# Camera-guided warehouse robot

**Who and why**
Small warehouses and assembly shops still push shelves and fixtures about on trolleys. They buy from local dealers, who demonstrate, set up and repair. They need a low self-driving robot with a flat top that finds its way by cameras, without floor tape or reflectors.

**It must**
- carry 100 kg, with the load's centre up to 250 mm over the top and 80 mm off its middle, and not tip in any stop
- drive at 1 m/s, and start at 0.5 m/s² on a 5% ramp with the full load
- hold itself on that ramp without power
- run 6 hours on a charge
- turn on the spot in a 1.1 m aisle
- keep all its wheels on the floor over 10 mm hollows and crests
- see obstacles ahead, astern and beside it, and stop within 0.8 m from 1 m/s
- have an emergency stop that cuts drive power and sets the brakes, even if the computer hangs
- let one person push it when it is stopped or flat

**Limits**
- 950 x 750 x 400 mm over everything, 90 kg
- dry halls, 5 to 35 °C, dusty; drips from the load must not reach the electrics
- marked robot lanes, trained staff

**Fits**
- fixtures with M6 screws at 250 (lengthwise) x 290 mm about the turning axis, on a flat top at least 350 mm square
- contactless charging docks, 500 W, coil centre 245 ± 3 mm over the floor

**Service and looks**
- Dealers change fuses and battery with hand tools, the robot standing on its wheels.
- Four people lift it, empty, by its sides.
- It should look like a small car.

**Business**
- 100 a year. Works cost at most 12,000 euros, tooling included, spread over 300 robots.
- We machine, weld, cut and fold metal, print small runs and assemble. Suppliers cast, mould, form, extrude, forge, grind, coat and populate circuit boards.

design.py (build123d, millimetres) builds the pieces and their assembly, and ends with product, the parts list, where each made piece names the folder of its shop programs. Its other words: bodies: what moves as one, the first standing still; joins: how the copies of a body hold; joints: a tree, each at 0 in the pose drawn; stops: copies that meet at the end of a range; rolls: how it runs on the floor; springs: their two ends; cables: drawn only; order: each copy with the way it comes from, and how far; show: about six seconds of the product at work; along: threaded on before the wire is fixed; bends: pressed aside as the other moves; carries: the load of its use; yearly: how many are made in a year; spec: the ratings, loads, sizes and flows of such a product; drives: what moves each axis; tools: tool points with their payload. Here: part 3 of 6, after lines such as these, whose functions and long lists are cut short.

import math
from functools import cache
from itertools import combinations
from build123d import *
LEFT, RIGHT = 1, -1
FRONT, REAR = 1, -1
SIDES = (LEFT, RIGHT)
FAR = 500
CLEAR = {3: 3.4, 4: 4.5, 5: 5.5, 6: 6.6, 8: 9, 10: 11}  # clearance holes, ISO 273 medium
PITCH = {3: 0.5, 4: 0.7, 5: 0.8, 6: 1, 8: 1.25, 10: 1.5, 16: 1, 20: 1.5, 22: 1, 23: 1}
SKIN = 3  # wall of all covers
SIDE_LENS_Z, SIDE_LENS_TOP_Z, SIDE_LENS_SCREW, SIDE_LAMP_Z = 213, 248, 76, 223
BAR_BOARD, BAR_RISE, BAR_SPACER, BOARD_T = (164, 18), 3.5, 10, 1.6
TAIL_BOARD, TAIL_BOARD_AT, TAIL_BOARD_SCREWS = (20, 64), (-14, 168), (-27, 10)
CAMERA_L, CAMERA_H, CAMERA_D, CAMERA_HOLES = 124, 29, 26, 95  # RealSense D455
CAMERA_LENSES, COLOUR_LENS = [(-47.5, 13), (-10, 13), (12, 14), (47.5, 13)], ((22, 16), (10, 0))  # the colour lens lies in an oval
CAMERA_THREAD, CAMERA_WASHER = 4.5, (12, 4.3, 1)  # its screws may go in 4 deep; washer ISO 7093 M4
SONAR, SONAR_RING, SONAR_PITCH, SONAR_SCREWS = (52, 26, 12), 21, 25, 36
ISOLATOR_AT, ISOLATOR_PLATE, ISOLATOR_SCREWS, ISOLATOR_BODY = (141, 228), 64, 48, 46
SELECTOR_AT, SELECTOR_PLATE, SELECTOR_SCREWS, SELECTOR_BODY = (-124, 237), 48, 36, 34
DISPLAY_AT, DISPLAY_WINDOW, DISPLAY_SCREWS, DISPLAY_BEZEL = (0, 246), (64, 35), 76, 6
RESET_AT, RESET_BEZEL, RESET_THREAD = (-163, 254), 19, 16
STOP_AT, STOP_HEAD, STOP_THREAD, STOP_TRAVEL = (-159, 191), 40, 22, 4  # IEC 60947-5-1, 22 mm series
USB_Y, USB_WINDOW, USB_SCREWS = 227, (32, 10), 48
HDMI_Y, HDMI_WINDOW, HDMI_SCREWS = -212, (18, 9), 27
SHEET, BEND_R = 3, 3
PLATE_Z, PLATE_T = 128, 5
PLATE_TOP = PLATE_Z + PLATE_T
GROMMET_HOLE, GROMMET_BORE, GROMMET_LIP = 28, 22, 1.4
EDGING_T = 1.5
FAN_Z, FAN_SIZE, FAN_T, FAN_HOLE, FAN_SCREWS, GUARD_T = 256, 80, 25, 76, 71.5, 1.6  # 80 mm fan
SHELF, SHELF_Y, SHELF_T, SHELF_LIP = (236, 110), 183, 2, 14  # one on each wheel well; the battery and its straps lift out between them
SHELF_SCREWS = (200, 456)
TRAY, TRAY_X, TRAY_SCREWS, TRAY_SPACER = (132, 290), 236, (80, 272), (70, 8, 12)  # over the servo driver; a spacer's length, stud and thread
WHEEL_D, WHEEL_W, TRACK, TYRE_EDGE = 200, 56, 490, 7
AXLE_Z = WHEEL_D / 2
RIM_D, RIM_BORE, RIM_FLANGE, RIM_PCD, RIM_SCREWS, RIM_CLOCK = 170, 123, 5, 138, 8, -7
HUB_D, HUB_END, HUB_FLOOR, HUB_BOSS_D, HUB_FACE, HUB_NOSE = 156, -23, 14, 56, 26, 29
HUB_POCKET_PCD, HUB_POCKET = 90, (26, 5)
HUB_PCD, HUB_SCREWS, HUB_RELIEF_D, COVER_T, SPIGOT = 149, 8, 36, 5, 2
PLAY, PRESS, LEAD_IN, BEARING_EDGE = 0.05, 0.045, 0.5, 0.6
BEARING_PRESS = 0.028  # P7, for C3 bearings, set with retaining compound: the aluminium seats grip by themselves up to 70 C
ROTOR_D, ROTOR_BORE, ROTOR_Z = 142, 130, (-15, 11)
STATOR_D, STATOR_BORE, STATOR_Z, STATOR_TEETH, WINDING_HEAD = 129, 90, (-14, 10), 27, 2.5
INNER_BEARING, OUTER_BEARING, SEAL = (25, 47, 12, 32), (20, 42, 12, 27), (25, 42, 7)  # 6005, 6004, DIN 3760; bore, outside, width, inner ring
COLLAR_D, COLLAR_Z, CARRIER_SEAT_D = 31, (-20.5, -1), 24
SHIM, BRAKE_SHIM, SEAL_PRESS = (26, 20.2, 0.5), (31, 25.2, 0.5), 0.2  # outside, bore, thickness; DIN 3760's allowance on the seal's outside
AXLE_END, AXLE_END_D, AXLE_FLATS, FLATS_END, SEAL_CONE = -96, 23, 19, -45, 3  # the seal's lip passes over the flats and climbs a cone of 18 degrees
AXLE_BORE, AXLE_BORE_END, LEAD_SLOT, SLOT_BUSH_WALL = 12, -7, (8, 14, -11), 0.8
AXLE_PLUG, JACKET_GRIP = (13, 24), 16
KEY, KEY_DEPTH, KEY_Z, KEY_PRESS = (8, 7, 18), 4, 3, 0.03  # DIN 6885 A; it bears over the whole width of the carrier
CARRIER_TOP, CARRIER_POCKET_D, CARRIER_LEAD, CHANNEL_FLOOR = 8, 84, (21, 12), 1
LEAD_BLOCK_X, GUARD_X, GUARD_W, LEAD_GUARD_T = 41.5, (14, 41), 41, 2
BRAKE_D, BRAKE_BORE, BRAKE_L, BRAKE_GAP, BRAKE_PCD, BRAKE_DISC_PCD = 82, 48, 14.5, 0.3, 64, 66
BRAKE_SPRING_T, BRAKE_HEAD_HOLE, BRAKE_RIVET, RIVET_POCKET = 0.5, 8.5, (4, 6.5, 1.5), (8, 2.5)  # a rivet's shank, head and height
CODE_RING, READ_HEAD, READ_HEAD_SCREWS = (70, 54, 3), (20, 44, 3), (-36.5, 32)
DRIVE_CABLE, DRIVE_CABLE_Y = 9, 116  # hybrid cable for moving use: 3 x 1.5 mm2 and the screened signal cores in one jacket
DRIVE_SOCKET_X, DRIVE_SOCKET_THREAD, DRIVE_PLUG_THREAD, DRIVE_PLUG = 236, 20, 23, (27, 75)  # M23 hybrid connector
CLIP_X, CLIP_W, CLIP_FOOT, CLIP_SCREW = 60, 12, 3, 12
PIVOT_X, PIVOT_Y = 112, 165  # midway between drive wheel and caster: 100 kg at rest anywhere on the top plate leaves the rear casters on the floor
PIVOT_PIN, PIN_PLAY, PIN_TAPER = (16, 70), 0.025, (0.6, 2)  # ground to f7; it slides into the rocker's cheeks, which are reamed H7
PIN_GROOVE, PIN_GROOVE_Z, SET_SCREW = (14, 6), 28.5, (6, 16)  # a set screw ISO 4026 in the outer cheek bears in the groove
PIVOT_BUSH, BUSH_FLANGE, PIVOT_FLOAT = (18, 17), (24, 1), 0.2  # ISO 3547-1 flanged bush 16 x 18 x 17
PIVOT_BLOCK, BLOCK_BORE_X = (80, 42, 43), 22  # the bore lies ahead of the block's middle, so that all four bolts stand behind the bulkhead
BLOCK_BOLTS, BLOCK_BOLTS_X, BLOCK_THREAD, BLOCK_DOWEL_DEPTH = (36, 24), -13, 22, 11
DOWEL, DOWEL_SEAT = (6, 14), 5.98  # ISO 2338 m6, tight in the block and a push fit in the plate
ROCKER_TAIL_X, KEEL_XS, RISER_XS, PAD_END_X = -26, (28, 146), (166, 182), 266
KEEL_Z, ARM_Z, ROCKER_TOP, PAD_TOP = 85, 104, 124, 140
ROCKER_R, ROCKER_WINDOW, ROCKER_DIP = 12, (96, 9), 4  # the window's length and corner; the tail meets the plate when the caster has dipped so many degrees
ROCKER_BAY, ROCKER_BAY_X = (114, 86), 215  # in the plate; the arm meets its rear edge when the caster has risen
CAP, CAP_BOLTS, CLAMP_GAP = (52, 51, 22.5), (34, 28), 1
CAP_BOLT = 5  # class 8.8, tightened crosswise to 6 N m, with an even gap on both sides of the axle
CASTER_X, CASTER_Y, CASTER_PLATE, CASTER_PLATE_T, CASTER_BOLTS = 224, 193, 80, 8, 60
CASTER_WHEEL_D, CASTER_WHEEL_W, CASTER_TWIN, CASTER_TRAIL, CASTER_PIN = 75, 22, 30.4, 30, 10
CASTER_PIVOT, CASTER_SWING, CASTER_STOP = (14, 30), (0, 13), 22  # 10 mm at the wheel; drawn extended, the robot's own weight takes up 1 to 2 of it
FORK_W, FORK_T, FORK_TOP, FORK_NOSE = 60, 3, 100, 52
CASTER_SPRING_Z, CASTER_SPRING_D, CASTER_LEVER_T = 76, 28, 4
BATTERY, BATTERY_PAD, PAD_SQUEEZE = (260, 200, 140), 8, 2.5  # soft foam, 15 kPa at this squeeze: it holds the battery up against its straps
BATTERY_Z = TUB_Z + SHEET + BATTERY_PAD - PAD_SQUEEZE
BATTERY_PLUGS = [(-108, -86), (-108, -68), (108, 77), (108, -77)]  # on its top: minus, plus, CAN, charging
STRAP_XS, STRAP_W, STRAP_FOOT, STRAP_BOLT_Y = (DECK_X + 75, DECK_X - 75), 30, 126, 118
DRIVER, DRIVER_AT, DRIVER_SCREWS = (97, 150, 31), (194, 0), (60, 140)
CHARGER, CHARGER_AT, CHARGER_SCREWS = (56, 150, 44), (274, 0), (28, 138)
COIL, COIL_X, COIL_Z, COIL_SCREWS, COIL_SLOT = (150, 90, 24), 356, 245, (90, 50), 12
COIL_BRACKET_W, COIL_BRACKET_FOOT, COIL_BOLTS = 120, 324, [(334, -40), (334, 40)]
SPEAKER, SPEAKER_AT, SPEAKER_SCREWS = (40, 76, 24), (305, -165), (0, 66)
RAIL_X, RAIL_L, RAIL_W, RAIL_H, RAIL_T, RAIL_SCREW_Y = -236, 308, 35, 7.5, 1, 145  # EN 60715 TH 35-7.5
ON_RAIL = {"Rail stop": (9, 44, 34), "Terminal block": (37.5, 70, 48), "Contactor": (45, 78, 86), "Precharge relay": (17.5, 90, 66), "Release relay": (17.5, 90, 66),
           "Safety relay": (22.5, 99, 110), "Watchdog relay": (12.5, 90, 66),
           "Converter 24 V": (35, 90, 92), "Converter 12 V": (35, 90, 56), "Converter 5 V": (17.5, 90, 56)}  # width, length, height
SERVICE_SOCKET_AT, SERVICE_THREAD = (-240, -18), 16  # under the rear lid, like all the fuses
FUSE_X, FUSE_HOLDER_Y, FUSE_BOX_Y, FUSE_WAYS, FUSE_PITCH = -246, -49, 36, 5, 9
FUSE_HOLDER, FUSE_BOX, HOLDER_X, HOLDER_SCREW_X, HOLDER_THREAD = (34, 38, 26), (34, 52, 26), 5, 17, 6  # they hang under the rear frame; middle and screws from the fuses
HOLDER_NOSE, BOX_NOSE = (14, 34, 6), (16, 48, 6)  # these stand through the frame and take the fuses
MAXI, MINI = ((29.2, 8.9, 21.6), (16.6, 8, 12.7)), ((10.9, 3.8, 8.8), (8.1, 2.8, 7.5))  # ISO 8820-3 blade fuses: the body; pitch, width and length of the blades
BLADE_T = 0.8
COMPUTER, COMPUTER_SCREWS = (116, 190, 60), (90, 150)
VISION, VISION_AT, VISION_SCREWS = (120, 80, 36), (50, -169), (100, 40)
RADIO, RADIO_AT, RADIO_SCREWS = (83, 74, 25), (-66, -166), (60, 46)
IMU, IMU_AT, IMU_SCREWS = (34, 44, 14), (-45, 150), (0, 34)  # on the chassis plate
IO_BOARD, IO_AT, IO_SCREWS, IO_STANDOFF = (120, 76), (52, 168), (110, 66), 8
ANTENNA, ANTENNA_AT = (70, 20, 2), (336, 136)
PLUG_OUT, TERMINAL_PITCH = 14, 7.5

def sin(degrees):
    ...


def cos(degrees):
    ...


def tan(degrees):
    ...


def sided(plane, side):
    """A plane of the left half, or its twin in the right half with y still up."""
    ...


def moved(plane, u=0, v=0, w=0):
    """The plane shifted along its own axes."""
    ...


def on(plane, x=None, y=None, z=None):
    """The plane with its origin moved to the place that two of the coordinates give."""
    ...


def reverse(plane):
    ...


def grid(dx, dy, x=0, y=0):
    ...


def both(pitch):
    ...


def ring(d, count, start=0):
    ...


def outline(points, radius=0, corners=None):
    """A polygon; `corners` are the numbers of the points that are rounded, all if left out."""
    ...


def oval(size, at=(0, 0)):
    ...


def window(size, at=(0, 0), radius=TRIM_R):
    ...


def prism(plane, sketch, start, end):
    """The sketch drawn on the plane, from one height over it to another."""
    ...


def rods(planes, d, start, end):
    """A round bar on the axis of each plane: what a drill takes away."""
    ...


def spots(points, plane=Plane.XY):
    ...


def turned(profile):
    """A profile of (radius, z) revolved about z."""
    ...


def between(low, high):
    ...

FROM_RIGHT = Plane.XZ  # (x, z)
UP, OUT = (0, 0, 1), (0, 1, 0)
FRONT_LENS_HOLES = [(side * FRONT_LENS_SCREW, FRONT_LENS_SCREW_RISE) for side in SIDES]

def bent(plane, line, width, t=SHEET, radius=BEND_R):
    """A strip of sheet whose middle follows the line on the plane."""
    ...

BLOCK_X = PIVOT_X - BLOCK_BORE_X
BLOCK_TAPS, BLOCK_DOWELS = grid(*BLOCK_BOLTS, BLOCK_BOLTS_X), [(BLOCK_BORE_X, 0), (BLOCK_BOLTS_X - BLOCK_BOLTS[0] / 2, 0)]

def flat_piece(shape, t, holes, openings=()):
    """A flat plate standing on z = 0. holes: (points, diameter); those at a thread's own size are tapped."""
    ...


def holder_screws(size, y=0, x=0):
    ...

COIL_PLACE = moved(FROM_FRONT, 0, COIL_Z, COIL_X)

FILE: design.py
def make_coil_bracket():
    """Its slots set the coil's height to the dock's."""
    leg, foot = COIL_X - SHEET / 2, PLATE_TOP + SHEET / 2
    with BuildPart() as part:
        add(bent(Plane.XZ, [(COIL_BRACKET_FOOT, foot), (leg, foot), (leg, COIL_Z + COIL_SCREWS[1] / 2 + COIL_SLOT)], COIL_BRACKET_W))
        with BuildSketch(COIL_PLACE):
            with Locations(grid(*COIL_SCREWS)):
                SlotOverall(COIL_SLOT, CLEAR[4], rotation=90)
            RectangleRounded(60, COIL_SCREWS[1], 10)
        extrude(amount=-SHEET, mode=Mode.SUBTRACT)
        add(rods(spots(COIL_BOLTS), CLEAR[5], 0, PLATE_TOP + SHEET), mode=Mode.SUBTRACT)
    return part.part


def make_battery_strap():
    foot, side_y, top = PLATE_TOP + SHEET / 2, BATTERY[1] / 2 + BEND_R + SHEET / 2, BATTERY_Z + BATTERY[2] + SHEET / 2
    half = [(STRAP_FOOT, foot), (side_y, foot), (side_y, top)]
    with BuildPart() as part:
        add(bent(Plane.YZ, half + [(-y, z) for y, z in half[::-1]], STRAP_W))
        add(rods(spots([(0, side * STRAP_BOLT_Y) for side in SIDES]), CLEAR[5], 0, FAR), mode=Mode.SUBTRACT)
    return part.part


def make_battery_pad():
    return flat_piece(window([size + 4 for size in BATTERY[:2]], radius=8), BATTERY_PAD, [])


SHELF_UNIT_HOLES, IO_HOLES = grid(*VISION_SCREWS, *VISION_AT) + grid(*RADIO_SCREWS, *RADIO_AT), grid(*IO_SCREWS, *IO_AT)


def lipped(size, y, holes):
    """A sheet with a lip turned up in front and behind. Origin: its underside."""
    x = (size[0] - SHELF_T) / 2
    with BuildPart() as part:
        add(bent(Plane.XZ.offset(-y), [(-x, SHELF_LIP), (-x, SHELF_T / 2), (x, SHELF_T / 2), (x, SHELF_LIP)], size[1], SHELF_T, SHELF_T))
        for points, d in holes:
            add(rods(spots(points), d, 0, SHELF_T), mode=Mode.SUBTRACT)
    return part.part


def make_shelf():
    """The left one, which carries the IO board; turned half round it is the right one, which carries the vision unit and the radio."""
    return lipped(SHELF, SHELF_Y, [(grid(*SHELF_SCREWS)[::2] + [(-x, -y) for x, y in SHELF_UNIT_HOLES], CLEAR[4]), (IO_HOLES, 4.2)])  # 4.2: M3 clinch standoff


def make_computer_tray():
    """Stands on four spacers over the servo driver, and holds the computer in the fan's stream."""
    return lipped(TRAY, 0, [(grid(*TRAY_SCREWS), CLEAR[5]), (grid(*COMPUTER_SCREWS), CLEAR[4])])


# ======================================================================== hub drive
def tube(outside, bore, start, end, lead_in=0, bore_lead_in=0):
    def wall(r, c):
        return [(r + c, start), (r, start + abs(c)), (r, end - abs(c)), (r + c, end)] if c else [(r, start), (r, end)]

    return turned(wall(outside / 2, -lead_in) + wall(bore / 2, bore_lead_in)[::-1])


COVER_FACE, COVER_BACK = HUB_END + SPIGOT, HUB_END - COVER_T
INNER_BEARING_Z = COVER_FACE - INNER_BEARING[2]
SEAL_Z = INNER_BEARING_Z - 1 - SEAL[2]
AXLE_SHOULDER = HUB_FLOOR - SHIM[2]
RIM_SEAT = WHEEL_W / 2 - RIM_FLANGE
BRAKE_Z = COLLAR_Z[1] - BRAKE_L
RIM_HOLES, HUB_HOLES = ring(RIM_PCD, RIM_SCREWS, RIM_CLOCK), ring(HUB_PCD, HUB_SCREWS, RIM_CLOCK + 180 / HUB_SCREWS)
HUB_POCKETS = ring(HUB_POCKET_PCD, RIM_SCREWS, RIM_CLOCK)
BRAKE_HOLES, BRAKE_DISC_HOLES, BRAKE_RIVETS = ring(BRAKE_PCD, 4, 45), ring(BRAKE_DISC_PCD, 3, 30), ring(BRAKE_DISC_PCD, 3, 90)
ARMATURE_Z = (COVER_FACE + BRAKE_SPRING_T, BRAKE_Z - BRAKE_GAP)
READ_HEAD_HOLES = [(READ_HEAD_SCREWS[0], side * READ_HEAD_SCREWS[1] / 2) for side in SIDES]
GUARD_HOLES = [(-x, y) for x, y in READ_HEAD_HOLES]
WIRE, SIGNAL, WIRE_PITCH = 2.2, 2, 3  # the motor's wires are 1.5 mm2
AXLE_WAYS = [(k * WIRE_PITCH, side * WIRE_PITCH / 2) for k in (1, 0, -1) for side in SIDES]
RIM_THREAD, HUB_THREAD, RIM_SINK, BRAKE_SINK = 8.5, 8, 11.2, (6, 3.2)


def axle_profile():
    inner, seat, outer, c = INNER_BEARING[0] / 2, (CARRIER_SEAT_D + PRESS) / 2, OUTER_BEARING[0] / 2, LEAD_IN
    tip = HUB_FLOOR + OUTER_BEARING[2] - 1
    end = AXLE_END_D / 2
    return [(end - c, AXLE_END), (end, AXLE_END + c), (end, FLATS_END), (inner, FLATS_END + SEAL_CONE), (inner, COLLAR_Z[0]), (COLLAR_D / 2, COLLAR_Z[0]), (COLLAR_D / 2, COLLAR_Z[1]),
            (seat, COLLAR_Z[1]), (seat, AXLE_SHOULDER - c), (seat - c / 2, AXLE_SHOULDER), (outer, AXLE_SHOULDER), (outer, tip - c), (outer - c, tip)]


def make_axle():
    """Hollow for the leads, which leave it through the slot in its collar."""
    profile, bore = axle_profile(), AXLE_BORE / 2
    with BuildPart() as part:
        add(turned([*profile, (0, profile[-1][1]), (0, AXLE_BORE_END + bore / tan(70)), (bore, AXLE_BORE_END), (bore, AXLE_END + LEAD_IN), (bore + LEAD_IN, AXLE_END)]))
        for side in SIDES:
            with Locations((0, side * (AXLE_FLATS + 10) / 2, FLATS_END)):
                Box(COLLAR_D, 10, FAR, align=(Align.CENTER, Align.CENTER, Align.MAX), mode=Mode.SUBTRACT)
        with BuildSketch(Plane((0, 0, LEAD_SLOT[2]), x_dir=UP, z_dir=(1, 0, 0))):
            SlotOverall(LEAD_SLOT[1], LEAD_SLOT[0])
        extrude(amount=COLLAR_D, both=True, mode=Mode.SUBTRACT)
        with BuildSketch(KEY_PLACE):
            SlotOverall(KEY[2], KEY[0] - KEY_PRESS)  # P9
        extrude(amount=COLLAR_D, mode=Mode.SUBTRACT)
    return part.part

def make_axle_plug():
    """Seals the axle's bore: it grips the drive cable's jacket, and beyond that each of its six leads."""
    with BuildPart() as part:
        add(flat_piece(oval((AXLE_PLUG[0],) * 2), AXLE_PLUG[1], [(AXLE_WAYS, WIRE)]))
        add(rods([Plane.XY], DRIVE_CABLE + 0.2, 0, JACKET_GRIP), mode=Mode.SUBTRACT)
    return part.part


def make_slot_bush():
    """Lines one mouth of the axle's slot, so that its edges don't chafe the leads. Origin: on the axle's axis."""
    width, length = (size - PLAY for size in LEAD_SLOT[:2])
    return prism(Plane.XY, oval((length, width)) - oval((length - 2 * SLOT_BUSH_WALL, width - 2 * SLOT_BUSH_WALL)), AXLE_BORE / 2, COLLAR_D / 2)


KEY_PLACE = Plane((0, CARRIER_SEAT_D / 2 - KEY_DEPTH, KEY_Z), x_dir=UP, z_dir=OUT)
KEYWAY_TOP = CARRIER_SEAT_D / 2 - KEY_DEPTH + KEY[1] + 0.3


def make_key():
    return prism(Plane.XY, oval((KEY[2], KEY[0])), 0, KEY[1])


def carrier_profile():
    """Outside and inside, each from the brake's end to the encoder's."""
    seat, stop, bore, c = (STATOR_BORE - PLAY) / 2, STATOR_BORE / 2 + 1.5, CARRIER_SEAT_D / 2, LEAD_IN
    return ([(stop, BRAKE_Z), (stop, STATOR_Z[0]), (seat, STATOR_Z[0]), (seat, CARRIER_TOP - c), (seat - c, CARRIER_TOP)],
            [(CARRIER_POCKET_D / 2 + c, BRAKE_Z), (CARRIER_POCKET_D / 2, BRAKE_Z + c), (CARRIER_POCKET_D / 2, COLLAR_Z[1]), (bore + c, COLLAR_Z[1]), (bore, COLLAR_Z[1] + c), (bore, CARRIER_TOP)])


def make_stator_carrier():
    """Keyed to the axle: the stator sits on it, the brake in it, and the encoder's head on its back. The motor's leads lie in its channel."""
    outside, inside = carrier_profile()
    with BuildPart() as part:
        add(turned(outside + inside[::-1]))
        add(between((-KEY[0] / 2, 0, BRAKE_Z), (KEY[0] / 2, KEYWAY_TOP, CARRIER_TOP)), mode=Mode.SUBTRACT)
        with Locations([(x, y, CARRIER_TOP) for x, y in BRAKE_HOLES]):
            CounterBoreHole(CLEAR[3] / 2, BRAKE_SINK[0] / 2, BRAKE_SINK[1])
        add(rods(spots(READ_HEAD_HOLES + GUARD_HOLES), 3, COLLAR_Z[1], CARRIER_TOP) + rods(spots(both(2 * CARRIER_LEAD[0])), CARRIER_LEAD[1], COLLAR_Z[1], CARRIER_TOP), mode=Mode.SUBTRACT)
        add(between((CARRIER_LEAD[0], -CARRIER_LEAD[1] / 2, CHANNEL_FLOOR), (STATOR_BORE, CARRIER_LEAD[1] / 2, CARRIER_TOP)), mode=Mode.SUBTRACT)
    return part.part


def make_lead_guard():
    """Covers the carrier's channel and keeps the leads off the turning hub."""
    near, far = GUARD_X
    return flat_piece(window((far - near, GUARD_W), ((near + far) / 2, 0), 4), LEAD_GUARD_T, [(GUARD_HOLES, CLEAR[3])])


def hub_profile():
    """Outside and inside, each from the open end to the closed one."""
    r, pilot, boss, rotor, seat, c = (HUB_D - PLAY) / 2, (RIM_BORE - 0.2) / 2, HUB_BOSS_D / 2, (ROTOR_D + PLAY) / 2, (OUTER_BEARING[1] - BEARING_PRESS) / 2, LEAD_IN
    bottom, recess = HUB_FLOOR + OUTER_BEARING[2], (CODE_RING[0] + 0.1) / 2
    return ([(r, HUB_END), (r, RIM_SEAT - 2 * c), (r - 2 * c, RIM_SEAT), (pilot, RIM_SEAT), (pilot, HUB_FACE - c), (pilot - c, HUB_FACE), (boss, HUB_FACE), (boss - 3, HUB_NOSE)],
            [(rotor + c, HUB_END), (rotor, HUB_END + c), (rotor, ROTOR_Z[1]), (ROTOR_BORE / 2 - 1, ROTOR_Z[1]), (ROTOR_BORE / 2 - 1, HUB_FLOOR), (recess, HUB_FLOOR),
             (recess, HUB_FLOOR + 1), (seat + c, HUB_FLOOR + 1), (seat, HUB_FLOOR + 1 + c), (seat, bottom), (HUB_RELIEF_D / 2, bottom), (HUB_RELIEF_D / 2, bottom + 0.8)])


def under_thread(d):
    return 1.5 * PITCH[d] + 0.2


def blind(points, d, face, depth, way):
    """Tapped blind holes: the thread, and the tap drill's flat-bottomed hole beyond it."""
    places = spots(points, Plane.XY.offset(face))
    places = places if way > 0 else [reverse(place) for place in places]
    return rods(places, d, 0, depth) + rods(places, d - PITCH[d], 0, depth + under_thread(d))


def make_hub():
    outside, inside = hub_profile()
    with BuildPart() as part:
        add(turned([*outside, (0, HUB_NOSE), (0, inside[-1][1]), *inside[::-1]]))
        add(blind(RIM_HOLES, 5, RIM_SEAT, RIM_THREAD, -1) + blind(HUB_HOLES, 3, HUB_END, HUB_THREAD, 1), mode=Mode.SUBTRACT)
        add(rods(spots(HUB_POCKETS), HUB_POCKET[0], HUB_FACE - HUB_POCKET[1], HUB_FACE), mode=Mode.SUBTRACT)
    return part.part


def hub_cover_profile():
    """Outside and inside, each from the seal's end to the motor's."""
    r, spigot, boss, seat, seal, c = HUB_D / 2 - 0.1, ROTOR_D / 2, HUB_BOSS_D / 2, (INNER_BEARING[1] - BEARING_PRESS) / 2, SEAL[1] / 2, LEAD_IN
    return ([(boss - c, SEAL_Z), (boss, SEAL_Z + c), (boss, COVER_BACK), (r - c, COVER_BACK), (r, COVER_BACK + c), (r, HUB_END), (spigot, HUB_END), (spigot, COVER_FACE - c), (spigot - c, COVER_FACE)],
            [(seal + c, SEAL_Z), (seal, SEAL_Z + 2 * c), (seal, INNER_BEARING_Z), (seat, INNER_BEARING_Z), (seat, COVER_FACE - c), (seat + c, COVER_FACE)])


def make_hub_cover():
    outside, inside = hub_cover_profile()
    with BuildPart() as part:
        add(turned(outside + inside[::-1]))
        add(rods(spots(HUB_HOLES), CLEAR[3], COVER_BACK, COVER_FACE) + rods(spots(BRAKE_DISC_HOLES), 4, COVER_BACK, COVER_FACE), mode=Mode.SUBTRACT)
        add(rods(spots(BRAKE_RIVETS), RIVET_POCKET[0], COVER_FACE - RIVET_POCKET[1], COVER_FACE), mode=Mode.SUBTRACT)
    return part.part


def rim_profile():
    """Outside and inside, each from the open end to the face."""
    r, end, c = RIM_D / 2, WHEEL_W / 2, LEAD_IN
    return ([(r - c, -end), (r, -end + 2 * c), (r, end - c), (r - c, end)],
            [(HUB_D / 2 + c, -end), (HUB_D / 2, -end + c), (HUB_D / 2, RIM_SEAT), (RIM_BORE / 2 + c, RIM_SEAT), (RIM_BORE / 2, RIM_SEAT + c), (RIM_BORE / 2, end)])


def make_rim():
    outside, inside = rim_profile()
    with BuildPart() as part:
        add(turned(outside + inside[::-1]))
        with Locations([(x, y, WHEEL_W / 2) for x, y in RIM_HOLES]):
            CounterSinkHole(CLEAR[5] / 2, RIM_SINK / 2, counter_sink_angle=90)  # ISO 10642 M5
    return part.part


def make_tyre():
    with BuildPart() as part:
        add(tube(WHEEL_D, RIM_D + 2 * PLAY, -WHEEL_W / 2, WHEEL_W / 2))
        fillet([e for e in part.edges().filter_by(GeomType.CIRCLE) if e.radius > RIM_D / 2 + 1], TYRE_EDGE)
    return part.part


def make_stator():
    low, high = STATOR_Z
    with BuildPart() as part:
        add(tube(STATOR_D, STATOR_BORE, low, high, bore_lead_in=LEAD_IN))
        with Locations((0, 0, (low + high) / 2)), PolarLocations(STATOR_D / 2, STATOR_TEETH):
            Box(5, 2.5, high - low, mode=Mode.SUBTRACT)
        add(tube(STATOR_D - 7, STATOR_BORE + 8, low - WINDING_HEAD, high + WINDING_HEAD, 1.5))
        half = CARRIER_LEAD[1] / 2 - 0.2  # the potted block from which the phases and the Hall lead leave; it clocks the stator in the carrier's channel
        add(between((LEAD_BLOCK_X, -half, CHANNEL_FLOOR + 0.5), (STATOR_BORE / 2 + 6, half, high + WINDING_HEAD)))
    return part.part


def make_rotor():
    return tube(ROTOR_D, ROTOR_BORE, *ROTOR_Z, LEAD_IN)


def make_brake():
    with BuildPart() as part:
        add(tube(BRAKE_D, BRAKE_BORE, BRAKE_Z, COLLAR_Z[1], LEAD_IN))
        add(rods(spots(BRAKE_HOLES), 3, COLLAR_Z[1] - 7, COLLAR_Z[1]), mode=Mode.SUBTRACT)
    return part.part


def make_brake_disc():
    """The armature: three rivets hang it on its spring, and the magnet pulls it across the gap. The spring's screws stand free in its holes."""
    shank, head, high = BRAKE_RIVET
    with BuildPart() as part:
        add(tube(BRAKE_D - 2, BRAKE_BORE + 4, *ARMATURE_Z))
        add(rods(spots(BRAKE_DISC_HOLES), BRAKE_HEAD_HOLE, *ARMATURE_Z), mode=Mode.SUBTRACT)
        add(rods(spots(BRAKE_RIVETS), shank, COVER_FACE, ARMATURE_Z[0]) + rods(spots(BRAKE_RIVETS), head, COVER_FACE - high, COVER_FACE))
    return part.part


def make_brake_spring():
    """A flat ring of spring steel, screwed to the hub cover between the armature's rivets. It carries the torque, and draws the armature back when the coil is on."""
    with BuildPart() as part:
        add(tube(BRAKE_D - 4, BRAKE_BORE + 6, COVER_FACE, ARMATURE_Z[0]))
        add(rods(spots(BRAKE_DISC_HOLES), 4.1, COVER_FACE, BRAKE_Z) + rods(spots(BRAKE_RIVETS), BRAKE_RIVET[0], COVER_FACE, BRAKE_Z), mode=Mode.SUBTRACT)
    return part.part


def make_code_ring():
    return tube(*CODE_RING[:2], HUB_FLOOR + 1 - CODE_RING[2], HUB_FLOOR + 1, 0.3)


def make_read_head():
    with BuildPart() as part:
        add(prism(Plane.XY, window(READ_HEAD[:2], (-READ_HEAD[0] / 2 - CODE_RING[1] / 2 + 2, 0)), CARRIER_TOP, CARRIER_TOP + READ_HEAD[2]))
        Cylinder(STATOR_BORE / 2 - 1, FAR, mode=Mode.INTERSECT)
        add(rods(spots(READ_HEAD_HOLES), CLEAR[3], 0, FAR), mode=Mode.SUBTRACT)
    return part.part


def make_lead_bush():
    return tube(CARRIER_LEAD[1] - PLAY, CARRIER_LEAD[1] - 1, COLLAR_Z[1], CARRIER_TOP - 2)


def make_lip_seal():
    bore, outside, width = SEAL[0] / 2, (SEAL[1] + SEAL_PRESS) / 2, SEAL[2]
    return turned([(bore + 1, 0), (outside, 0), (outside, width), (outside - 1.5, width), (outside - 1.5, 2), (bore + 2.5, 2), (bore + 2, width - 1), (bore, width - 2)])


def inner_ring(sizes):
    return tube(sizes[3], sizes[0], 0, sizes[2], bore_lead_in=BEARING_EDGE)


def outer_ring(sizes):
    return tube(sizes[1], sizes[3] + 0.6, 0, sizes[2], BEARING_EDGE)


DRIVE_COLLAR, DRIVE_NOSE, DRIVE_NECK, DRIVE_NUT = 19, 10, 14, (24, 5)
HEADROOM = PLATE_Z - AXLE_Z
SOCKET_MOUTH = Plane((-DRIVE_COLLAR, 0, -HEADROOM), x_dir=OUT, z_dir=(-1, 0, 0))


def make_drive_socket():
    """Angled: it looks astern, level with the rocker's pivot. Origin: the plate's underside."""
    r = DRIVE_PLUG[0] / 2
    with BuildPart() as part:
        add(prism(Plane.XZ, outline([(-r, 0), (r, 0), (r, -HEADROOM - r), (-r, -HEADROOM - r)], r, (2,)), -r, r))
        add(rods([Plane.XY], DRIVE_SOCKET_THREAD, 0, DRIVE_NECK) + rods([SOCKET_MOUTH], 2 * r - 1, r - DRIVE_COLLAR, 0) + rods([SOCKET_MOUTH], DRIVE_PLUG_THREAD, 0, DRIVE_NOSE))
    return part.part


def make_drive_plug():
    """Keyed; its coupling ring screws onto the socket, and its gland grips the cable's jacket. Origin: its mouth."""
    (d, length), nose = DRIVE_PLUG, DRIVE_PLUG_THREAD / 2
    return turned([(0, length), (8, length), (10, length - 4), (10, length - 16), (d / 2 - 2, length - 20), (d / 2 - 2, 20), (d / 2, 20), (d / 2, 0), (nose, 0), (nose, DRIVE_NOSE + 1), (0, DRIVE_NOSE + 1)])


CHEEK_Y = PIVOT_Y - PIVOT_PIN[1] / 2
CLIP_REACH = CHEEK_Y - DRIVE_CABLE_Y


def make_cable_clip():
    """The cable, which runs along x, is plugged in first and then snapped into the jaws from below. Origin: its foot, beside the cable."""
    r = DRIVE_CABLE / 2
    with BuildPart() as part:
        with BuildSketch(Plane.YZ):
            add(outline([(-r, 0), (CLIP_SCREW + CLIP_W / 2, 0), (CLIP_SCREW + CLIP_W / 2, CLIP_FOOT), (r, CLIP_FOOT), (r, CLIP_REACH), (-r, CLIP_REACH)]))
            with Locations((0, CLIP_REACH)):
                Circle(r + 1.5)
                Circle(r, mode=Mode.SUBTRACT)
                Rectangle(2 * r, 1.6 * r, align=(Align.MAX, Align.CENTER), mode=Mode.SUBTRACT)
        extrude(amount=CLIP_W / 2, both=True)
        add(rods(spots([(0, CLIP_SCREW)]), CLEAR[4], 0, CLIP_FOOT), mode=Mode.SUBTRACT)
    return part.part


# ======================================================================== rockers
CLAMP_Y = TRACK / 2 + FLATS_END - CAP[1] / 2
CLAMP_GROOVE = (AXLE_END_D + 0.1, (AXLE_FLATS - CLAMP_GAP) / 2)  # width, depth
CLAMP_Z = AXLE_Z + CLAMP_GAP / 2
PIVOT = Plane((PIVOT_X, PIVOT_Y, AXLE_Z), x_dir=(1, 0, 0), z_dir=OUT)
SET_SCREW_PLACE = Plane((PIVOT_X, PIVOT_Y + PIN_GROOVE_Z, AXLE_Z + PIN_GROOVE[0] / 2 + SET_SCREW[1]), z_dir=UP)
CLIP_PLACE = moved(FROM_RIGHT, CLIP_X, AXLE_Z, -CHEEK_Y)
CLIP_HOLE = moved(CLIP_PLACE, v=CLIP_SCREW)
ROCKER_OPENING = PIVOT_BLOCK[1] + 2 * BUSH_FLANGE[1] + PIVOT_FLOAT
CHEEK_T = (PIVOT_PIN[1] - ROCKER_OPENING) / 2
STOP_ARM = ROCKER_BAY_X - ROCKER_BAY[0] / 2 - PIVOT_X
TAIL_TOP = Plane((PIVOT_X, 0, AXLE_Z), x_dir=(cos(ROCKER_DIP), 0, sin(ROCKER_DIP)), z_dir=(-sin(ROCKER_DIP), 0, cos(ROCKER_DIP))).offset(HEADROOM)
TAIL_END_X = on(TAIL_TOP, y=0, z=ROCKER_TOP).origin.X
ROCKER_RISE = math.floor(100 * math.degrees(math.acos((ROCKER_TOP - AXLE_Z) / math.hypot(HEADROOM, STOP_ARM)) - math.atan2(STOP_ARM, HEADROOM))) / 100
ROCKER_SWING = (-ROCKER_DIP, ROCKER_RISE)


def rocker_outline(side):
    tail, pad = ([y + k * width / 2 for k in (-1, 1)] for y, width in ((CLAMP_Y, CAP[1]), (CASTER_Y, CASTER_PLATE)))
    corners = [(ROCKER_TAIL_X, tail[0]), (14, tail[0]), (26, CHEEK_Y), (138, CHEEK_Y), (155, pad[0]), (PAD_END_X, pad[0]), (PAD_END_X, pad[1]), (RISER_XS[0], pad[1]), (128, tail[1]), (ROCKER_TAIL_X, tail[1])]
    return outline([(x, side * y) for x, y in corners], ROCKER_R)


def rocker_window(side):
    return window((ROCKER_WINDOW[0], ROCKER_OPENING), (BLOCK_X, side * PIVOT_Y), ROCKER_WINDOW[1])


def rocker(side):
    """From the rear: the tail with the axle's groove, two cheeks round the pivot block, the arm, and the pad that rises through the plate over the caster."""
    rear, (riser, pad) = ROCKER_TAIL_X, RISER_XS
    profile = [(rear, CLAMP_Z), (KEEL_XS[0], CLAMP_Z), (KEEL_XS[0], KEEL_Z), (KEEL_XS[1], KEEL_Z), (KEEL_XS[1], ARM_Z), (pad, ARM_Z), (pad, PLATE_Z), (PAD_END_X, PLATE_Z), (PAD_END_X, PAD_TOP),
               (riser, PAD_TOP), (riser, ROCKER_TOP), (TAIL_END_X, ROCKER_TOP), (rear, on(TAIL_TOP, x=rear, y=0).origin.Z)]
    with BuildPart() as part:
        with BuildSketch(Plane.XY.offset(KEEL_Z)):
            add(rocker_outline(side))
            add(rocker_window(side), mode=Mode.SUBTRACT)
        extrude(amount=PAD_TOP - KEEL_Z, dir=UP)
        add(prism(FROM_RIGHT, outline(profile), -FAR, FAR), mode=Mode.INTERSECT)
        with Locations((0, 0, CLAMP_Z)):
            Box(CLAMP_GROOVE[0], 2 * FAR, 2 * CLAMP_GROOVE[1], mode=Mode.SUBTRACT)
        add(rods(spots(grid(*CAP_BOLTS, 0, side * CLAMP_Y)), CAP_BOLT, 0, FAR) + rods(spots(grid(CASTER_BOLTS, CASTER_BOLTS, CASTER_X, side * CASTER_Y)), CLEAR[8], 0, FAR), mode=Mode.SUBTRACT)
        add(chamfered_bore(*PIVOT_PIN).moved(Location(sided(PIVOT, side))), mode=Mode.SUBTRACT)
        add(rods([sided(SET_SCREW_PLACE, side)], SET_SCREW[0], -SET_SCREW[1] - PIN_GROOVE[0] / 2, HEADROOM) + rods([sided(CLIP_HOLE, side)], 4, -CHEEK_T, 0), mode=Mode.SUBTRACT)
    return part.part


def chamfered_bore(d, length):
    """What a reamer and a countersink from each end take away."""
    r, z, c = d / 2, length / 2, LEAD_IN
    return turned([(0, -z), (r + c, -z), (r, c - z), (r, z - c), (r + c, z), (0, z)])


def make_left_rocker():
    return rocker(LEFT)


def make_right_rocker():
    return rocker(RIGHT)


BLOCK_BORE = Plane((BLOCK_BORE_X, 0, -HEADROOM), z_dir=OUT)


def make_pivot_block():
    """Bolted and dowelled under the plate. Origin: the middle of its top."""
    dowels = spots(BLOCK_DOWELS)
    with BuildPart() as part:
        Box(*PIVOT_BLOCK, align=(Align.CENTER, Align.CENTER, Align.MAX))
        chamfer(part.edges().filter_by(Axis.Z), 2)
        add(chamfered_bore(PIVOT_BUSH[0], PIVOT_BLOCK[1]).moved(Location(BLOCK_BORE)), mode=Mode.SUBTRACT)
        add(blind(BLOCK_TAPS, 8, 0, BLOCK_THREAD, -1), mode=Mode.SUBTRACT)
        add(rods(dowels, DOWEL_SEAT, -BLOCK_DOWEL_DEPTH, 0) + rods(dowels, DOWEL[0] - 0.2, -BLOCK_DOWEL_DEPTH - 1, 0), mode=Mode.SUBTRACT)
    return part.part


PIN_D = PIVOT_PIN[0] - PIN_PLAY


def make_pivot_pin():
    """Its tapered end goes first, and spares the bushes' lining; the groove never passes them. Origin: its middle."""
    r, end, (drop, taper) = PIN_D / 2, PIVOT_PIN[1] / 2, PIN_TAPER
    with BuildPart() as part:
        add(turned([(0, -end), (r - drop, -end), (r, taper - end), (r, end - LEAD_IN), (r - LEAD_IN, end), (0, end)]))
        add(tube(2 * PIN_D, PIN_GROOVE[0], PIN_GROOVE_Z - PIN_GROOVE[1] / 2, PIN_GROOVE_Z + PIN_GROOVE[1] / 2), mode=Mode.SUBTRACT)
    return part.part


def make_pivot_bush():
    """Origin: under its flange."""
    (d, length), (flange, t) = PIVOT_BUSH, BUSH_FLANGE
    r, bore = (d + BEARING_PRESS) / 2, (PIVOT_PIN[0] + PLAY) / 2
    return turned([(bore, t - length), (r - LEAD_IN, t - length), (r, t - length + 2 * LEAD_IN), (r, 0), (flange / 2, 0), (flange / 2, t), (bore + LEAD_IN, t), (bore, t - LEAD_IN)])


def make_axle_cap():
    """Draws an axle's flat against the rocker. Origin: the middle of its flat back, with the groove toward +z."""
    with BuildPart() as part:
        Box(*CAP, align=(Align.CENTER, Align.CENTER, Align.MIN))
        chamfer(part.edges().filter_by(Axis.Z), 2)
        with Locations((0, 0, CAP[2])):
            Box(CLAMP_GROOVE[0], FAR, 2 * CLAMP_GROOVE[1], mode=Mode.SUBTRACT)
        add(rods(spots(grid(*CAP_BOLTS)), CLEAR[CAP_BOLT], 0, CAP[2]), mode=Mode.SUBTRACT)
    return part.part


# ======================================================================== casters, each about its swivel axis on the floor
CASTER_AXLE = (-CASTER_TRAIL, CASTER_WHEEL_D / 2)
CASTER_PLATE_Z = PLATE_Z - CASTER_PLATE_T


def make_caster_plate():
    with BuildPart() as part:
        add(flat_piece(window((CASTER_PLATE,) * 2, radius=8), CASTER_PLATE_T, [(grid(CASTER_BOLTS, CASTER_BOLTS), 8)]).moved(Pos(0, 0, CASTER_PLATE_Z)))
        add(turned([(0, CASTER_PLATE_Z), (32, CASTER_PLATE_Z), (32, FORK_TOP + 9.1), (8, FORK_TOP + 9.1), (8, FORK_TOP - 4.1), (12, FORK_TOP - 4.1), (12, FORK_TOP - 9), (0, FORK_TOP - 9)]))
    return part.part


def make_caster_fork():
    x, z = CASTER_PIVOT
    leg = outline([(-CASTER_TRAIL, FORK_TOP), (FORK_NOSE, FORK_TOP), (FORK_NOSE, z + 2), (FORK_NOSE - 14, z - 12), (x - 10, z - 13), (x - 16, z + 16), (-CASTER_TRAIL, FORK_TOP - 12)], 8, (2, 3, 4, 5))
    with BuildPart() as part:
        add(prism(Plane.XZ, leg, -FORK_W / 2, FORK_W / 2))
        add(between((-FAR, FORK_T - FORK_W / 2, 0), (FORK_NOSE - FORK_T, FORK_W / 2 - FORK_T, FORK_TOP - 4)), mode=Mode.SUBTRACT)
        add(between((-FAR, FORK_T - FORK_W / 2, 0), (FAR, FORK_W / 2 - FORK_T, CASTER_SPRING_Z - 18)), mode=Mode.SUBTRACT)
        add(tube(68, 0, FORK_TOP, FORK_TOP + 9, 2))
        add(rods([Plane.XY], 16.1, 0, FAR) + rods([moved(Plane.XZ, x, z)], CASTER_PIN + 0.1, -FAR, FAR), mode=Mode.SUBTRACT)
        for side in SIDES:
            add(rods([moved(Plane.XZ, x, z + CASTER_STOP, side * (FORK_W / 2 + 1.5))], 6, -2.5, 2.5))
    return part.part


def make_caster_arm():
    """Two links on the pivot shaft carry the axle; the lever between them presses the spring. The fork's pins stop it in their slots."""
    x, z = CASTER_PIVOT
    inside = FORK_W / 2 + 0.3
    with BuildSketch() as link:
        with BuildLine() as stop:
            CenterArc(CASTER_PIVOT, CASTER_STOP, 90 + CASTER_SWING[0], CASTER_SWING[1] - CASTER_SWING[0])
        for end, width in ((CASTER_AXLE, 20), ((x, z + CASTER_STOP), 20)):
            SlotCenterPoint([(a + b) / 2 for a, b in zip(CASTER_PIVOT, end)], end, width)
        SlotArc(stop.line.edge(), 6.04, mode=Mode.SUBTRACT)
    with BuildPart() as part:
        for start in (inside, -inside - FORK_T):
            add(prism(Plane.XZ, link.sketch, start, start + FORK_T))
        for at in (CASTER_PIVOT, CASTER_AXLE):
            add(rods([moved(Plane.XZ, *at)], CASTER_PIN, -inside - 12, inside + 12))
            for start in (inside + FORK_T, -inside - FORK_T - 6):
                with BuildSketch(Plane.XZ.offset(start)):
                    with Locations(at):
                        RegularPolygon(8.5, 6)
                extrude(amount=6)
        add(between((x, -14, z), (x + CASTER_LEVER_T, 14, CASTER_SPRING_Z + 14)))
    return part.part


CASTER_SPRING_X = (CASTER_PIVOT[0] + CASTER_LEVER_T, FORK_NOSE - FORK_T)


def make_caster_spring():
    return tube(CASTER_SPRING_D, CASTER_SPRING_D - 6, 0, CASTER_SPRING_X[1] - CASTER_SPRING_X[0])


def make_caster_wheel():
    with BuildPart() as part:
        Cylinder(CASTER_WHEEL_D / 2, CASTER_WHEEL_W)
        fillet(part.edges().filter_by(GeomType.CIRCLE), 8)
        Cylinder(9, CASTER_TWIN - 0.4)
        Hole(CASTER_PIN / 2 + 0.05)
    return part.part


# ======================================================================== bought sensors and controls; each stands on its mounting face, z outward
def make_camera():
    """Origin: the middle of its front."""
    with BuildPart() as part:
        add(prism(Plane.XY, oval((CAMERA_L, CAMERA_H)), -CAMERA_D, 0))
        fillet(part.faces().sort_by(Axis.Z)[-1].edges(), 2)
        add(prism(Plane.XY, oval((CAMERA_L - 7, CAMERA_H - 7)), -4, 0), mode=Mode.SUBTRACT)
        add(prism(Plane.XY, oval(*COLOUR_LENS), -4, -1.5))
        for x, d in CAMERA_LENSES:
            add(tube(d, 0, -4, -0.3).moved(Pos(x, 0)))
            add(turned([(0, -2), (d / 2 - 4, -2), (d / 2 - 1.5, 0), (0, 0)]).moved(Pos(x, 0)), mode=Mode.SUBTRACT)
        add(rods(spots([(side * CAMERA_HOLES / 2, 0) for side in SIDES]), 4, -CAMERA_D, CAMERA_THREAD - CAMERA_D), mode=Mode.SUBTRACT)
        add(prism(Plane.XY, window((20, 9)), -CAMERA_D - 10, -CAMERA_D))  # screw-locked USB-C plug
    return part.part


def make_camera_glass():
    return flat_piece(oval((CAMERA_L - 7, CAMERA_H - 7)), 3.5, [([(x, 0)], d) for x, d in CAMERA_LENSES], [oval(*COLOUR_LENS)])


SONAR_HEADS = [(side * SONAR_PITCH / 2, 0) for side in SIDES]


def make_sonar():
    with BuildPart() as part:
        add(prism(Plane.XY, oval(SONAR[:2]), 0, SONAR[2]))
        add([tube(SONAR_RING, SONAR_RING - 6, SONAR[2] - 3, SONAR[2]).moved(Pos(*at)) for at in SONAR_HEADS], mode=Mode.SUBTRACT)
        add(rods(spots([(side * SONAR_SCREWS / 2, 0) for side in SIDES]), 3, 0, 7), mode=Mode.SUBTRACT)
        add(rods([Plane.XY], 8, -SKIN - 2, 0))
    return part.part


def make_sonar_ring():
    return tube(SONAR_RING, SONAR_RING - 6, 0, 3.5)


SWITCH_PLATE_T = 6


def cam_switch(plate, screws, body, length):
    with BuildPart() as part:
        add(prism(Plane.XY, window((plate, plate), radius=3.5), 0, SWITCH_PLATE_T))
        add(tube(body, 0, -length, 0, 1))
        for z in range(16, length - 4, 14):
            add(tube(body + 2, body - 3, -z - 1, -z), mode=Mode.SUBTRACT)
        add(rods(spots(grid(screws, screws)), 3, 0, SWITCH_PLATE_T - 0.5) + rods([Plane.XY], 6.1, -12, SWITCH_PLATE_T), mode=Mode.SUBTRACT)
    return part.part


def switch_handle(hub, tail, nose, width, height, eye):
    """Its nose points along +x. The eye across it takes a padlock or a seal."""
    base = SWITCH_PLATE_T + 0.1
    with BuildPart() as part:
        add(tube(hub, 0, base, base + 9, 1))
        add(prism(Plane.XY, window((tail + nose, width), ((nose - tail) / 2, 0), 2), base + 7, base + height))
        add(rods([Plane.XY], 6, -11.9, base))
        add(rods([moved(Plane.XZ, eye[0], base + height - 7)], eye[1], -width, width), mode=Mode.SUBTRACT)
    return part.part


def make_isolator():
    return cam_switch(ISOLATOR_PLATE, ISOLATOR_SCREWS, ISOLATOR_BODY, 62)


def make_isolator_handle():
    return switch_handle(38, 20, 32, 11, 28, (-6, 5))


def make_selector():
    return cam_switch(SELECTOR_PLATE, SELECTOR_SCREWS, SELECTOR_BODY, 48)


def make_selector_handle():
    return switch_handle(28, 22, 11, 12, 22, (4, 3))


STOP_COLLAR = 11


def make_stop_button():
    with BuildPart() as part:
        add(tube(STOP_HEAD - 2, 0, 0, STOP_COLLAR, 1))
        add(rods([Plane.XY], STOP_THREAD, -16, 0) + rods([Plane.XY], STOP_THREAD - 2, -46, 0))
        add(rods([Plane.XY], 12.1, 0, STOP_COLLAR) + rods([Plane.XY], 16, -2 - STOP_TRAVEL, 0), mode=Mode.SUBTRACT)
    return part.part


def make_stop_head():
    r, foot = STOP_HEAD / 2, STOP_COLLAR + STOP_TRAVEL
    with BuildPart() as part:
        add(turned([(0, -2), (7.9, -2), (7.9, 0), (6, 0), (6, foot), (r - 3, foot), (r - 3, foot + 4), (r, foot + 6), (r, foot + 16), (r - 2, foot + 18), (7, foot + 19), (0, foot + 19.5)]))
        with Locations((0, 0, foot + 8)), PolarLocations(r + 1.2, 20):
            Cylinder(2, 10, mode=Mode.SUBTRACT)
    return part.part


def make_reset_button():
    return turned([(0, -32), (RESET_THREAD / 2 - 1, -32), (RESET_THREAD / 2 - 1, -16), (RESET_THREAD / 2, -16), (RESET_THREAD / 2, 0), (RESET_BEZEL / 2, 0), (RESET_BEZEL / 2, 7),
                   (RESET_BEZEL / 2 - 1.5, 8.5), (6.3, 8.5), (6.3, 7), (6, 7), (6, 8.5), (0, 9)])


def back_nut(d, flats, t):
    with BuildPart() as part:
        with BuildSketch():
            RegularPolygon(flats / 2, 6, major_radius=False)
            Circle(d / 2, mode=Mode.SUBTRACT)
        extrude(amount=t)
    return part.part


def make_display():
    """Behind the switch panel; its bezel stands through the panel's window."""
    w, h = DISPLAY_WINDOW
    with BuildPart() as part:
        add(prism(Plane.XY, window((DISPLAY_SCREWS + 10, h)), -8, 0))
        add(prism(Plane.XY, window((w, h)), -20, 0))
        add(prism(Plane.XY, window((w - 5, h - 5)), 0, DISPLAY_BEZEL))
        add(prism(Plane.XY, window((w - 10, h - 9), radius=1), DISPLAY_BEZEL - 1, DISPLAY_BEZEL), mode=Mode.SUBTRACT)
        add([make_display_glass(), prism(Plane.XY, window((w - 24, h - 19), (3, 0), 1), DISPLAY_BEZEL - 1.6, DISPLAY_BEZEL)], mode=Mode.SUBTRACT)
        add(rods(spots([(side * DISPLAY_SCREWS / 2, 0) for side in SIDES]), 3, -8, 0), mode=Mode.SUBTRACT)
        add(rods(spots([(17, -10.5), (23, -10.5)]), 4, DISPLAY_BEZEL - 1, DISPLAY_BEZEL - 0.2))
    return part.part


def make_display_glass():
    return prism(Plane.XY, window((DISPLAY_WINDOW[0] - 21, DISPLAY_WINDOW[1] - 16), (3, 0), 1), DISPLAY_BEZEL - 3, DISPLAY_BEZEL - 1.6)


def make_service_socket():
    """Touch-proof and keyed. Origin: under its collar."""
    r = SERVICE_THREAD / 2
    with BuildPart() as part:
        add(turned([(0, -18), (r - 1, -18), (r - 1, -10), (r, -10), (r, 0), (r + 2, 0), (r + 2, 3), (r, 3), (r, 14), (0, 14)]))
        add(rods(spots(both(6)), 2.5, 6, 14) + rods(spots([(0, r)]), 3, 6, 14), mode=Mode.SUBTRACT)
    return part.part


def panel_socket(screws, nose, mouths):
    """Behind a cover, with its nose in the window."""
    with BuildPart() as part:
        add(prism(Plane.XY, oval((screws + 8, 11)), -7, 0))
        add(prism(Plane.XY, window((nose[0] + 2, 11)), -28, 0))
        add(prism(Plane.XY, window(nose, radius=2), 0, SKIN - 0.3))
        for x, width in mouths:
            add(prism(Plane.XY, window((width, 4.6), (x, 0), 0.5), -6, SKIN), mode=Mode.SUBTRACT)
            add(prism(Plane.XY, window((width - 2, 1.6), (x, 0.4), 0), -6, 1))
        add(rods(spots([(side * screws / 2, 0) for side in SIDES]), 3, -7, 0), mode=Mode.SUBTRACT)
    return part.part


def make_usb_socket():
    return panel_socket(USB_SCREWS, (29, 7), [(-7, 12.2), (7, 12.2)])  # USB Standard-A


def make_hdmi_socket():
    return panel_socket(HDMI_SCREWS, (16, 6.4), [(0, 14)])  # HDMI type A


# ======================================================================== bought electrical units
def case(size, radius=4):
    return prism(Plane.XY, window(size[:2], radius=radius), 0, size[2])


def fin_gaps(size, depth, pitch=8):
    """The gaps between cooling fins that run along x."""
    count = int((size[1] - 16) // pitch)
    return [between((-FAR, (k - count / 2) * pitch + 1, size[2] - depth), (FAR, (k + 1 - count / 2) * pitch - 1, FAR)) for k in range(count)]


def ports(width, xs, zs, sides=SIDES):
    """The ends of the plugs that stand out of a case's left and right."""
    return [Plane((x, side * (width / 2 + PLUG_OUT), z), x_dir=(1, 0, 0), z_dir=(0, side, 0)) for side in sides for z in zs for x in xs]


def plugs(ends, mouth=(14, 9)):
    return [prism(end, window(mouth, radius=0), -PLUG_OUT, 0) for end in ends]


FLANGE_EAR = 14

BATTERY_PORTS = spots(BATTERY_PLUGS, Plane.XY.offset(BATTERY[2] + PLUG_OUT))
DRIVER_PORTS = ports(DRIVER[1] - 2 * FLANGE_EAR, (-18, -6, 6, 18), (21, 10)) + ports(DRIVER[1] - 2 * FLANGE_EAR, [41], [21], [LEFT])
CHARGER_PORTS = ports(CHARGER[1] - 2 * FLANGE_EAR, [0], [20])
COMPUTER_PORTS = ports(COMPUTER[1], (-36, -12, 12, 36), (32, 16))
VISION_PORTS = ports(VISION[1], (-36, -12, 12, 36), [16], [RIGHT])
RADIO_PORTS = ports(RADIO[1], (-21, -7, 7, 21), [14], [RIGHT])


def flanged(size, screws, ear=FLANGE_EAR):
    """A case between two screw flanges."""
    with BuildPart() as part:
        add(flat_piece(window(size[:2]), SHEET, [(sorted(set(grid(*screws))), CLEAR[4])]))
        add(case((size[0], size[1] - 2 * ear, size[2])))
    return part.part


def tapped_below(size, screws):
    with BuildPart() as part:
        add(case(size))
        add(rods(spots(sorted(set(grid(*screws)))), 4, 0, 8), mode=Mode.SUBTRACT)
    return part.part


def make_battery():
    with BuildPart() as part:
        add(case(BATTERY, 8))
        chamfer(part.faces().sort_by(Axis.Z)[-1].edges(), 3)
        for end in (FRONT, REAR):  # hand grips
            add(prism(Plane.XY, window((22, 110), (end * (BATTERY[0] / 2 - 24), 0), 8), BATTERY[2] - 22, FAR), mode=Mode.SUBTRACT)
        add(plugs(BATTERY_PORTS, (14, 16)))
    return part.part


def make_servo_driver():
    with BuildPart() as part:
        add(flanged(DRIVER, DRIVER_SCREWS))
        add(fin_gaps(DRIVER, 4), mode=Mode.SUBTRACT)
        add(plugs(DRIVER_PORTS, (10, 9)))
    return part.part


def make_charger():
    with BuildPart() as part:
        add(flanged(CHARGER, CHARGER_SCREWS))
        add(fin_gaps(CHARGER, 12), mode=Mode.SUBTRACT)
        add(plugs(CHARGER_PORTS, (18, 14)))
    return part.part


def make_charging_coil():
    with BuildPart() as part:
        add(case(COIL, 24))
        chamfer(part.faces().sort_by(Axis.Z)[-1].edges(), 3)
        add(rods(spots(grid(*COIL_SCREWS)), 4, 0, 8), mode=Mode.SUBTRACT)
        add(rods([Plane.XY], 16, -14, 0))
    return part.part


def make_speaker():
    with BuildPart() as part:
        add(flanged(SPEAKER, SPEAKER_SCREWS, ear=11))
        add(turned([(0, SPEAKER[2] - 4), (7, SPEAKER[2] - 5), (17, SPEAKER[2]), (0, SPEAKER[2])]), mode=Mode.SUBTRACT)
    return part.part


def make_fan():
    with BuildPart() as part:
        add(flat_piece(window((FAN_SIZE, FAN_SIZE), radius=4), FAN_T, [(grid(FAN_SCREWS, FAN_SCREWS), CLEAR[4]), ([(0, 0)], FAN_HOLE)]))
        add(tube(30, 0, FAN_T - 3, FAN_T))
        with Locations((0, 0, FAN_T - 1.5)), PolarLocations(FAN_HOLE / 4 + 1, 4):
            Box(FAN_HOLE / 2, 4, 3)
    return part.part


def make_fan_guard():
    with BuildPart() as part:
        with BuildSketch():
            for d in (18, 30, 42, 54, 66, 78):
                add(oval((d, d)) - oval((d - 4, d - 4)))
            for angle in (45, -45):
                SlotCenterToCenter(math.hypot(FAN_SCREWS, FAN_SCREWS), 2, rotation=angle)
            with Locations(grid(FAN_SCREWS, FAN_SCREWS)):
                Circle(4.2)
                Circle(CLEAR[4] / 2, mode=Mode.SUBTRACT)
        extrude(amount=GUARD_T)
    return part.part


def make_fan_rotor():
    with BuildPart() as part:
        add(tube(30, 0, 2, FAN_T - 3.2))
        with Locations((0, 0, FAN_T / 2 - 1)), PolarLocations(24, 7):
            Box(23, 18, 1.2, rotation=(50, 0, 0))
    return part.part


def make_computer():
    with BuildPart() as part:
        add(tapped_below(COMPUTER, COMPUTER_SCREWS))
        add(fin_gaps(COMPUTER, 16), mode=Mode.SUBTRACT)
        add(plugs(COMPUTER_PORTS))
    return part.part


def make_vision_unit():
    with BuildPart() as part:
        add(tapped_below(VISION, VISION_SCREWS))
        add(fin_gaps(VISION, 10), mode=Mode.SUBTRACT)
        add(plugs(VISION_PORTS))
    return part.part


def make_radio():
    with BuildPart() as part:
        add(tapped_below(RADIO, RADIO_SCREWS))
        add(plugs(RADIO_PORTS, (12, 9)))
    return part.part


def make_imu():
    return tapped_below(IMU, IMU_SCREWS)


def make_antenna():
    return case(ANTENNA, 2)


def make_din_rail():
    """Origin: the middle of its top; it runs along y."""
    half = [(RAIL_W / 2, 0), (12.5, 0), (12.5, RAIL_T - RAIL_H)], [(13.5, -RAIL_H), (13.5, -RAIL_T), (RAIL_W / 2, -RAIL_T)]
    with BuildPart() as part:
        add(prism(Plane.XZ, outline(half[0] + [(-x, z) for x, z in half[0][::-1] + half[1][::-1]] + half[1]), -RAIL_L / 2, RAIL_L / 2))
        add(rods(spots([(0, side * RAIL_SCREW_Y) for side in SIDES]), CLEAR[4], -RAIL_H, 0), mode=Mode.SUBTRACT)
    return part.part


def rail_terminals(name):
    """On the two shoulders of a housing: first the front row, from right to left, then the rear row."""
    width, length, height = ON_RAIL[name]
    ways = int(width // TERMINAL_PITCH)
    return spots([(end * (length / 2 - 6.5), (k + 0.5) * width / ways - width / 2) for end in (FRONT, REAR) for k in range(ways)], Plane.XY.offset(height - 19))


def rail_unit(name):
    """A housing that snaps over the rail's edges."""
    width, length, height = ON_RAIL[name]
    edge = RAIL_W / 2
    half = [(edge, 0), (edge, -RAIL_T), (edge - 0.6, -RAIL_T), (edge + 0.6, -4), (length / 2, -4), (length / 2, height - 16), (length / 2 - 13, height - 16), (length / 2 - 13, height)]
    with BuildPart() as part:
        add(prism(Plane.XZ, outline(half + [(-x, z) for x, z in half[::-1]]), -width / 2, width / 2))
        add(rods(rail_terminals(name), 6, 0, 3), mode=Mode.SUBTRACT)
    return part.part


def blade_fuse(size):
    """Its blades stand in a row along x. Origin: the foot of its body."""
    body, (pitch, width, length) = size
    with BuildPart() as part:
        add(case(body, 1))
        add([prism(Plane.XY, window((width, BLADE_T), at, 0), -length, 0) for at in both(pitch)])
    return part.part


def fuse_holder(size, nose, fuse, seats):
    """Screwed under a panel, with its terminals below. Origin: the panel's underside, under the middle of the fuses."""
    with BuildPart() as part:
        add(prism(Plane.XY, window(size[:2], (HOLDER_X, 0), 2), -size[2], 0))
        add(case(nose, 2))
        add(rods(spots(holder_screws(size)), 3, -HOLDER_THREAD, 0) + [Location(seat) * blade_fuse(fuse) for seat in seats], mode=Mode.SUBTRACT)
    return part.part


MAXI_SEAT = Plane((0, 0, HOLDER_NOSE[2]), x_dir=OUT, z_dir=UP)
MINI_SEATS = [moved(Plane.XY, 0, (k - (FUSE_WAYS - 1) / 2) * FUSE_PITCH, BOX_NOSE[2]) for k in range(FUSE_WAYS)]


def make_fuse_holder():
    return fuse_holder(FUSE_HOLDER, HOLDER_NOSE, MAXI, [MAXI_SEAT])


def make_fuse_box():
    return fuse_holder(FUSE_BOX, BOX_NOSE, MINI, MINI_SEATS)


def make_grommet():
    lip, neck, bore = GROMMET_HOLE / 2 + GROMMET_LIP, GROMMET_HOLE / 2, GROMMET_BORE / 2
    return turned([(bore, -2), (lip, -2), (lip, 0), (neck, 0), (neck, PLATE_T), (lip, PLATE_T), (lip, PLATE_T + 2), (bore, PLATE_T + 2)])


def edging(size):
    """Grommet strip round a bulkhead's window."""
    with BuildPart() as part:
        add(prism(Plane.XY, window([s + 2 * EDGING_T for s in size], radius=10 + EDGING_T), -1, SHEET + 1))
        add(prism(Plane.XY, window([s - 2 * EDGING_T for s in size], radius=10 - EDGING_T), -FAR, FAR), mode=Mode.SUBTRACT)
        add(prism(Plane.XY, window((FAR, FAR), radius=0) - window(size, radius=10), 0, SHEET), mode=Mode.SUBTRACT)
    return part.part


# ======================================================================== circuit boards, bare
BAR_HOLES = [(x, y - BAR_RISE) for x, y in both(2 * SIDE_LENS_SCREW) + FRONT_LENS_HOLES]


def make_light_bar_board():
    return flat_piece(window(BAR_BOARD, radius=2), BOARD_T, [(BAR_HOLES, 3.2)])


def make_tail_light_board():
    return flat_piece(window(TAIL_BOARD, radius=2), BOARD_T, [([(0, v) for v in TAIL_BOARD_SCREWS], 2.7)])


def make_io_board():
    return flat_piece(window(IO_BOARD), BOARD_T, [(grid(*IO_SCREWS), 3.2)])


# ======================================================================== standard fasteners; a screw's origin is under its head, a countersunk one's on top of it
HEADS = {"ISO4762": {3: (5.5, 3), 4: (7, 4), 5: (8.5, 5), 6: (10, 6), 8: (13, 8)}, "ISO7380": {3: (5.7, 1.65), 4: (7.6, 2.2), 5: (9.5, 2.75), 10: (17.5, 5.5)},
         "ISO10642": {5: (11.2, 3.1)}, "TAPPING": {2.2: (4.2, 1.8), 2.9: (5.5, 2.4)}}
HEX_KEY = {"ISO4762": {3: 2.5, 4: 3, 5: 4, 6: 5, 8: 6}, "ISO7380": {3: 2, 4: 2.5, 5: 3, 10: 6}, "ISO10642": {5: 3}, "TAPPING": {2.2: 1.5, 2.9: 2}}
